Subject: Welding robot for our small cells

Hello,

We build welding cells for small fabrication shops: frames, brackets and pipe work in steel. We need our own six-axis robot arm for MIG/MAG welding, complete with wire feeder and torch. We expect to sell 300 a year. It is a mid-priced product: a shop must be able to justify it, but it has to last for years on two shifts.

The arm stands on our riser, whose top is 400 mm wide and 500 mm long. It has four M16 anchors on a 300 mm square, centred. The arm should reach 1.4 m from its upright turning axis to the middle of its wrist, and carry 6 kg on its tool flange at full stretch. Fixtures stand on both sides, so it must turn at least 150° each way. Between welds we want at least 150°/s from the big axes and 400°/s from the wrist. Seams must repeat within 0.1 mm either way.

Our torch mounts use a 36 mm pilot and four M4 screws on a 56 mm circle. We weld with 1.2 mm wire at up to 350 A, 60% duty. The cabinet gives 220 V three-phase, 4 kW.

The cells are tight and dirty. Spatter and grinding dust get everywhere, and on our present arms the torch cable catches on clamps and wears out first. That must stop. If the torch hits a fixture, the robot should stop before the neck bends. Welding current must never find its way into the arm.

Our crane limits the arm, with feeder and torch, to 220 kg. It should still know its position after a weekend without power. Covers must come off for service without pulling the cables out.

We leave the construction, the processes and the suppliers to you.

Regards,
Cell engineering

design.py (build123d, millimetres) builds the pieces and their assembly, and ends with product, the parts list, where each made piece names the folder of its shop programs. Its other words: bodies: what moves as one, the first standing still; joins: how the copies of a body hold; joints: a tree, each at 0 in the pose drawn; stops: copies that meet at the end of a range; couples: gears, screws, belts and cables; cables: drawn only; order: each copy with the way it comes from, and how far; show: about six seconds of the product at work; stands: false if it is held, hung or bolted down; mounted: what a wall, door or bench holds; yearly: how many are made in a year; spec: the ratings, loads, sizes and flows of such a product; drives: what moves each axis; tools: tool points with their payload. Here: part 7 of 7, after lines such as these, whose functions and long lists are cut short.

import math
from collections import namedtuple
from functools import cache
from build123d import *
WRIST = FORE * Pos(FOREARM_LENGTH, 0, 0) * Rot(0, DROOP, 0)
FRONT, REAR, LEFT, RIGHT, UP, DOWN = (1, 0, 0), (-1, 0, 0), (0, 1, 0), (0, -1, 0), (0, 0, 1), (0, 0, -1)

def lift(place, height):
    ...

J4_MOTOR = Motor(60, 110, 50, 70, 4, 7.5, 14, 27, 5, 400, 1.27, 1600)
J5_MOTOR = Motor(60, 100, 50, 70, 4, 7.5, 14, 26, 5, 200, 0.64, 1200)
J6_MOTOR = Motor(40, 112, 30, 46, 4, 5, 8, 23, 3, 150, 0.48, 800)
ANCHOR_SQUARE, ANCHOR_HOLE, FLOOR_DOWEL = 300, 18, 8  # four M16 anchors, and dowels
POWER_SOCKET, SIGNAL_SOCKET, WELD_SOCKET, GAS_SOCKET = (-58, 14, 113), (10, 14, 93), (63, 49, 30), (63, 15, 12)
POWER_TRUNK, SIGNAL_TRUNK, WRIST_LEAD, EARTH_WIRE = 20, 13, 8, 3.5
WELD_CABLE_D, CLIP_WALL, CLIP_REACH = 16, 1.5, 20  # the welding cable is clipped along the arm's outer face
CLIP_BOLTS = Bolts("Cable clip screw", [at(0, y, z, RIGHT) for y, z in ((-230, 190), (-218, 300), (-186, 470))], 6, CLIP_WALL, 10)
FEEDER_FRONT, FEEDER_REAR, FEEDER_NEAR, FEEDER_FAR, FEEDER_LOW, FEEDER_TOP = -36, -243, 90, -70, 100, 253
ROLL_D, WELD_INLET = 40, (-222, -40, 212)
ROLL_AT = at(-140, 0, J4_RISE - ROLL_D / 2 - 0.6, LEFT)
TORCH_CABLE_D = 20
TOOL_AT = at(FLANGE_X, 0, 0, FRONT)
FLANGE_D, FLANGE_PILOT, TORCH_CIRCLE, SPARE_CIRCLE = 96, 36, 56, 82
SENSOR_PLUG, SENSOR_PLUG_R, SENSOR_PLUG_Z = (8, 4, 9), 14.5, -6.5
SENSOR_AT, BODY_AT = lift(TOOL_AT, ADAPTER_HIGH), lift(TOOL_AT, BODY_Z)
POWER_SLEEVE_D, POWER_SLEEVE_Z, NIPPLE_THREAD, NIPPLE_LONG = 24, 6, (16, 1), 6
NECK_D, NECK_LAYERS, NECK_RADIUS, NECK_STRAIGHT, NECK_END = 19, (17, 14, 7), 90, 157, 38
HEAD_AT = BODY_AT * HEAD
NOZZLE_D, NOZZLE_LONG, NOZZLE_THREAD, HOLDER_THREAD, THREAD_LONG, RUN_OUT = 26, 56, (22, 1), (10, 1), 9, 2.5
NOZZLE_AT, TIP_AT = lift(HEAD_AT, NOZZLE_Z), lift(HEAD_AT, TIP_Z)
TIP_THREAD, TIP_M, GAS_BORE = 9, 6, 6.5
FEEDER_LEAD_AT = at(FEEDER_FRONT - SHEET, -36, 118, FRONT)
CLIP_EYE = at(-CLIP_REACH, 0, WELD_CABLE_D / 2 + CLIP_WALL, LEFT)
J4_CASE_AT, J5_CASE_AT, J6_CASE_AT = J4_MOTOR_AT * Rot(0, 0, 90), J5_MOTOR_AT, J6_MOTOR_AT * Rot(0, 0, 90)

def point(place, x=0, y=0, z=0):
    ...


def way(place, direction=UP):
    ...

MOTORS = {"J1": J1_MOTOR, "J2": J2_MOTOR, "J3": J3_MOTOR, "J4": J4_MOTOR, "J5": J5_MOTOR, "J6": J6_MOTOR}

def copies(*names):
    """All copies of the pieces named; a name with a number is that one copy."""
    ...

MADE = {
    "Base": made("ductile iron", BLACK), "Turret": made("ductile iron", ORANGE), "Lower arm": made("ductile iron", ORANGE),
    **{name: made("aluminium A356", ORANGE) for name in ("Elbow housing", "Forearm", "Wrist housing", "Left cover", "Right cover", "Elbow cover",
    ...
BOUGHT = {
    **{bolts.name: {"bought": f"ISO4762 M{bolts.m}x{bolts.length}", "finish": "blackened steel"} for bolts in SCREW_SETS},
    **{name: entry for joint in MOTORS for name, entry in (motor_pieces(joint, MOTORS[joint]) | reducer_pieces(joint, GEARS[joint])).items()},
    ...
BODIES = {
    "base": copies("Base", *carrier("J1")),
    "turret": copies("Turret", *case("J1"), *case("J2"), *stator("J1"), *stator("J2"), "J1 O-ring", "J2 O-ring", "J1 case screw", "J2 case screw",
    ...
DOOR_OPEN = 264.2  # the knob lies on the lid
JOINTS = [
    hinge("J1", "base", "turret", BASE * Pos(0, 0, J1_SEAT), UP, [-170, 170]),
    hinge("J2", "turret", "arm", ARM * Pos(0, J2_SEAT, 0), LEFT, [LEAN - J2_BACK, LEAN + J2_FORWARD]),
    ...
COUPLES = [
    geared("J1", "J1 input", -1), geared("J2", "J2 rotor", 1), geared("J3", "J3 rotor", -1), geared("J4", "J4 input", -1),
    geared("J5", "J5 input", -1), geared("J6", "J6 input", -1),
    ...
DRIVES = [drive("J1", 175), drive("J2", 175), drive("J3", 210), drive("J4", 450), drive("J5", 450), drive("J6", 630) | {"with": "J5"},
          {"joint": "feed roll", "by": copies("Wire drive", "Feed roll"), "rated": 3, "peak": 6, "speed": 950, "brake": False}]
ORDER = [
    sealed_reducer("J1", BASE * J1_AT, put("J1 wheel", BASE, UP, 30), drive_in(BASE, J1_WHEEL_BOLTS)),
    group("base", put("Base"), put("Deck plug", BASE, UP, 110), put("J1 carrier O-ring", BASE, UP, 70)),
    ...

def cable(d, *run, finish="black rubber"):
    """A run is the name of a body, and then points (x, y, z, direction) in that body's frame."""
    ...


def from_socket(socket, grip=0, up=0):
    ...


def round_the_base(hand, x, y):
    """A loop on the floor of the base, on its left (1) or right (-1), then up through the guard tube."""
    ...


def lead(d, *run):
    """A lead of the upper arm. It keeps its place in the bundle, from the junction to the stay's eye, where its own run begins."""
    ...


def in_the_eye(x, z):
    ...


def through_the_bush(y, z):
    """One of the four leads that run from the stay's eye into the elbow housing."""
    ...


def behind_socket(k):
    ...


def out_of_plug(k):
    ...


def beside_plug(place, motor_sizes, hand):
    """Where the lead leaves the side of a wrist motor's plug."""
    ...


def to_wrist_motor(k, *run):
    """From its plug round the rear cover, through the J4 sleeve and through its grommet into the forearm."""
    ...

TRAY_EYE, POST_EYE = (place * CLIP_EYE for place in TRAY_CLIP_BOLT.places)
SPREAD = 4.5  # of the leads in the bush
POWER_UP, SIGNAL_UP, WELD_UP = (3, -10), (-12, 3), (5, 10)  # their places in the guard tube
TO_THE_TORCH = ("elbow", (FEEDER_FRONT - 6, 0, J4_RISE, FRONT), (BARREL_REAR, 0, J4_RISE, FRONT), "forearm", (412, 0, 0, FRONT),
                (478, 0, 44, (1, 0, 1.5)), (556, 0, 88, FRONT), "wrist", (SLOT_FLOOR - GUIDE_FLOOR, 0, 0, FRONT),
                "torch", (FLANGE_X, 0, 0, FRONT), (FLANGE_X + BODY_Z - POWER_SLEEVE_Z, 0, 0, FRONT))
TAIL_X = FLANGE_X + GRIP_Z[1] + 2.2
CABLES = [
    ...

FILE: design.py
    lead(WRIST_LEAD, *in_the_eye(7.6, 3.2), *through_the_bush(SPREAD, -SPREAD), (112, -24, 112, LEFT), (114, 26, 128, (0, 1, 0.1)),
         beside_plug(J4_CASE_AT, J4_MOTOR, 1)),
    lead(WRIST_LEAD, *in_the_eye(1.2, 8.6), *through_the_bush(SPREAD, SPREAD), (110, -58, 147, (-0.61, 0.02, 0.79)), (95, -65, 181, (-0.17, -0.46, 0.87)),
         behind_socket(2)),
    lead(WRIST_LEAD, *in_the_eye(-6.6, 5.6), *through_the_bush(-SPREAD, SPREAD), (103, -72, 148, (-0.64, -0.48, 0.61)), behind_socket(1)),
    lead(6, *in_the_eye(-8.8, -2.4), *through_the_bush(-SPREAD, -SPREAD), (120, -71, 114, (-1, -0.02, 0.03)), behind_socket(0)),
    # from the plugs on; each wrist lead is plugged in before its motor goes in, and then drawn back through its grommet
    to_wrist_motor(1, (278, -28, 8, (0.45, 0.2, 0.85)), (288, 0, 27, (0.35, 0.9, 0.06)), beside_plug(J6_CASE_AT, J6_MOTOR, -1)),
    to_wrist_motor(0, (286, 2, -24, (0.81, 0.59, 0.03)), (330, 24, -3, (0.73, 0.09, 0.67)), (353, 15, 23, (0.41, -0.55, 0.73)),
                   beside_plug(J5_CASE_AT, J5_MOTOR, -1)),
    cable(6, "elbow", out_of_plug(0), (-27, -110, 105, (-0.24, 0.83, -0.5)), (-10, -50, 108, (-0.29, 0.79, 0.53)),
          (*lift(FEEDER_LEAD_AT, 4).position, REAR), (*lift(FEEDER_LEAD_AT, -4).position, REAR), (ROLL_AT.position.X + 26, -44, 150, REAR)),
    # The welding cable runs through the waist, then outside, on the arm's far side, to the feeder. From the post it swings out in a service
    # loop and comes back near the J2 axis, 740 mm from clip to clip, of which J2's whole travel takes 560.
    cable(WELD_CABLE_D, *from_socket(WELD_SOCKET), *round_the_base(1, *WELD_UP),
          *[(*lift(POST_EYE, z).position, way(POST_EYE, DOWN)) for z in (8, -8)],
          (-140, -230, 396, (0, -1, 0)), (-56, -372, 388, (0.9, -0.4, 0.1)), (44, -366, 416, (0.8, 0.4, 0.45)),
          "arm", (-28, -277, 86, (0.15, 0.75, 0.65)), *[(*(place * CLIP_EYE).position, (0, 0.1, 1)) for place in CLIP_BOLTS.places],
          "elbow", (-76, -255, 44, (-0.25, -0.4, 0.9)), (-240, -240, 176, (-0.8, 0.5, 0.3)), (-320, -115, 208, (0, 1, 0.1)),
          (FEEDER_REAR - 6, *WELD_INLET[1:], FRONT), (*WELD_INLET, FRONT)),
    # the torch cable with its gas and the sensor's cores, their tail to the sensor's plug, and the wire's liner on through the neck
    cable(TORCH_CABLE_D, *TO_THE_TORCH),
    cable(2, "torch", (TAIL_X, 2 - TORCH_CABLE_D / 2, -6, (0, -1, 0.3)), (TAIL_X, -SENSOR_PLUG_R, 3, UP), (TAIL_X, -SENSOR_PLUG[0] / 2, SENSOR_PLUG_R, LEFT)),
    cable(4.5, "torch", *[(*place.position, Plane(place).z_dir)
                          for place in (lift(BODY_AT, -POWER_SLEEVE_Z), lift(BODY_AT, NECK_STRAIGHT), lift(HEAD_AT, -NECK_END),
                                        lift(TIP_AT, -TIP_THREAD))], finish="bright steel"),
]

SEAM = [(0, 60.3, -27.8, 0, 20.6, 0), (7.5, 56.7, -22.5, -7.2, 17.5, -21.1), (14.1, 47.3, -9.2, -13.7, 9.6, -41.7),
        (18.8, 34.3, 7.4, -19.2, -0.3, -63.3), (19.6, 19.3, 23.3, -21.8, -10.3, -89.7), (13.6, 5.2, 35.1, -16.8, -19, -127.3)]
CLEAR_OF_SEAM = (16.2, 1.4, 29.2, -15.6, -9, -127.7)


def other_side(angles):
    return [sign * angle for sign, angle in zip((-1, 1, 1, -1, 1, -1), angles)]


def move(angles, seconds, wire=0, **more):
    return {"move": dict(zip(MOTORS, angles)) | {"feed roll": wire}, "seconds": seconds, **more}


WELD = [other_side(angles) for angles in SEAM[:0:-1]] + SEAM
WIRE_STEP = 150
SHOW = [move(other_side(CLEAR_OF_SEAM), 0.9), move(WELD[0], 0.4),
        *[move(angles, 0.36, k * WIRE_STEP, steady=True) for k, angles in enumerate(WELD) if k],
        move(CLEAR_OF_SEAM, 0.4, (len(WELD) - 1) * WIRE_STEP), move([0] * 6, 0.9, (len(WELD) - 1) * WIRE_STEP)]

product = {
    "name": "Six-axis welding robot",
    "yearly": 300,
    "pieces": {name: {"folder": name.lower().replace(" ", "_"), **entry} for name, entry in MADE.items()} | BOUGHT,
    "bodies": BODIES,
    # "weld": the hinge's leaves are spot-welded on before lid and door are coated
    "joins": [[*copies(a, b), how] for a, b, how in (
        ("Upper seam strip", "Elbow side cover", "glue"), ("Lower seam strip", "Elbow side cover", "glue"), ("Felt ring", "J4 sleeve", "press"),
        ("Support bearing inner ring", "Cartridge", "press"),
        ("Guard tube", "Base", "press"), ("Guard tube seal", "Turret", "press"), ("J4 sleeve", "J4 drum", "press"),
        ("Eye grommet", "Eye plate", "press"), ("Guide tube", "Cable guide", "press"), ("Guide tube seal", "Tool flange", "press"),
        ("Neck key", "Torch body", "press"), ("Feeder window", "Feeder door", "glue"), ("Lid leaf", "Feeder lid", "weld"),
        ("Door leaf", "Feeder door", "weld"), ("Nozzle seat", "Neck insulation", "press"), ("J6 shaft seal", "Cartridge", "press"),
        ("Insulating dowel", "Torch adapter", "press"), ("J1 stop", "J1 stop core", "press"),
        *[(pin, piece, "press") for pin, piece in zip(copies("Dowel"), ("J4 drum", "Wrist housing", "Torch body"))],
        *[(copy, piece, "press") for piece, name in (("Motor guard", "Motor guard nut"), ("Feeder case", "Feeder lid nut"), ("Guard tube", "Tube bush"),
                                                     ("Base", "J1 stop core"), ("Forearm", "Hole plug"),
                                                     ("Forearm", "Lead grommet"), ("Lower arm", "Arm plug"), ("Lower arm", "Tie plug"))
          for copy in copies(name)])],
    "joints": JOINTS,
    "stops": [{"joint": "feeder door", "at": 0, "between": copies("Feeder door", "Feeder case")},
              {"joint": "feeder door", "at": DOOR_OPEN, "between": copies("Feeder knob", "Feeder lid")}],
    "couples": COUPLES,
    "drives": DRIVES,
    "tools": [{"on": "Tool flange-1", "at": point(WRIST * TOOL_AT), "payload_kg": 6}],
    "cables": CABLES,
    "order": ORDER,
    "show": SHOW,
    "stands": False,
    "mounted": ["Base-1"],
    "spec": {"grams": 173000, "volts": 220, "watts": 4000,
             "mates": [["Base-1", f"holes {ANCHOR_SQUARE}"], ["Tool flange-1", f"PCD {TORCH_CIRCLE}"]],
             # the gas's way through the torch; the hoses before it are among the cables
             "flows": [{"of": "argon", "bar": 0.1, "in": point(WRIST * BODY_AT, z=2 - POWER_SLEEVE_Z),
                        "out": point(WRIST * NOZZLE_AT, x=5.8, z=NOZZLE_LONG - 6), "bore": 1.5}],
             "loads": [{"on": "Tool flange-1", "newtons": 60, "way": [0, 0, -1], "at": point(WRIST * TOOL_AT)}]},
}
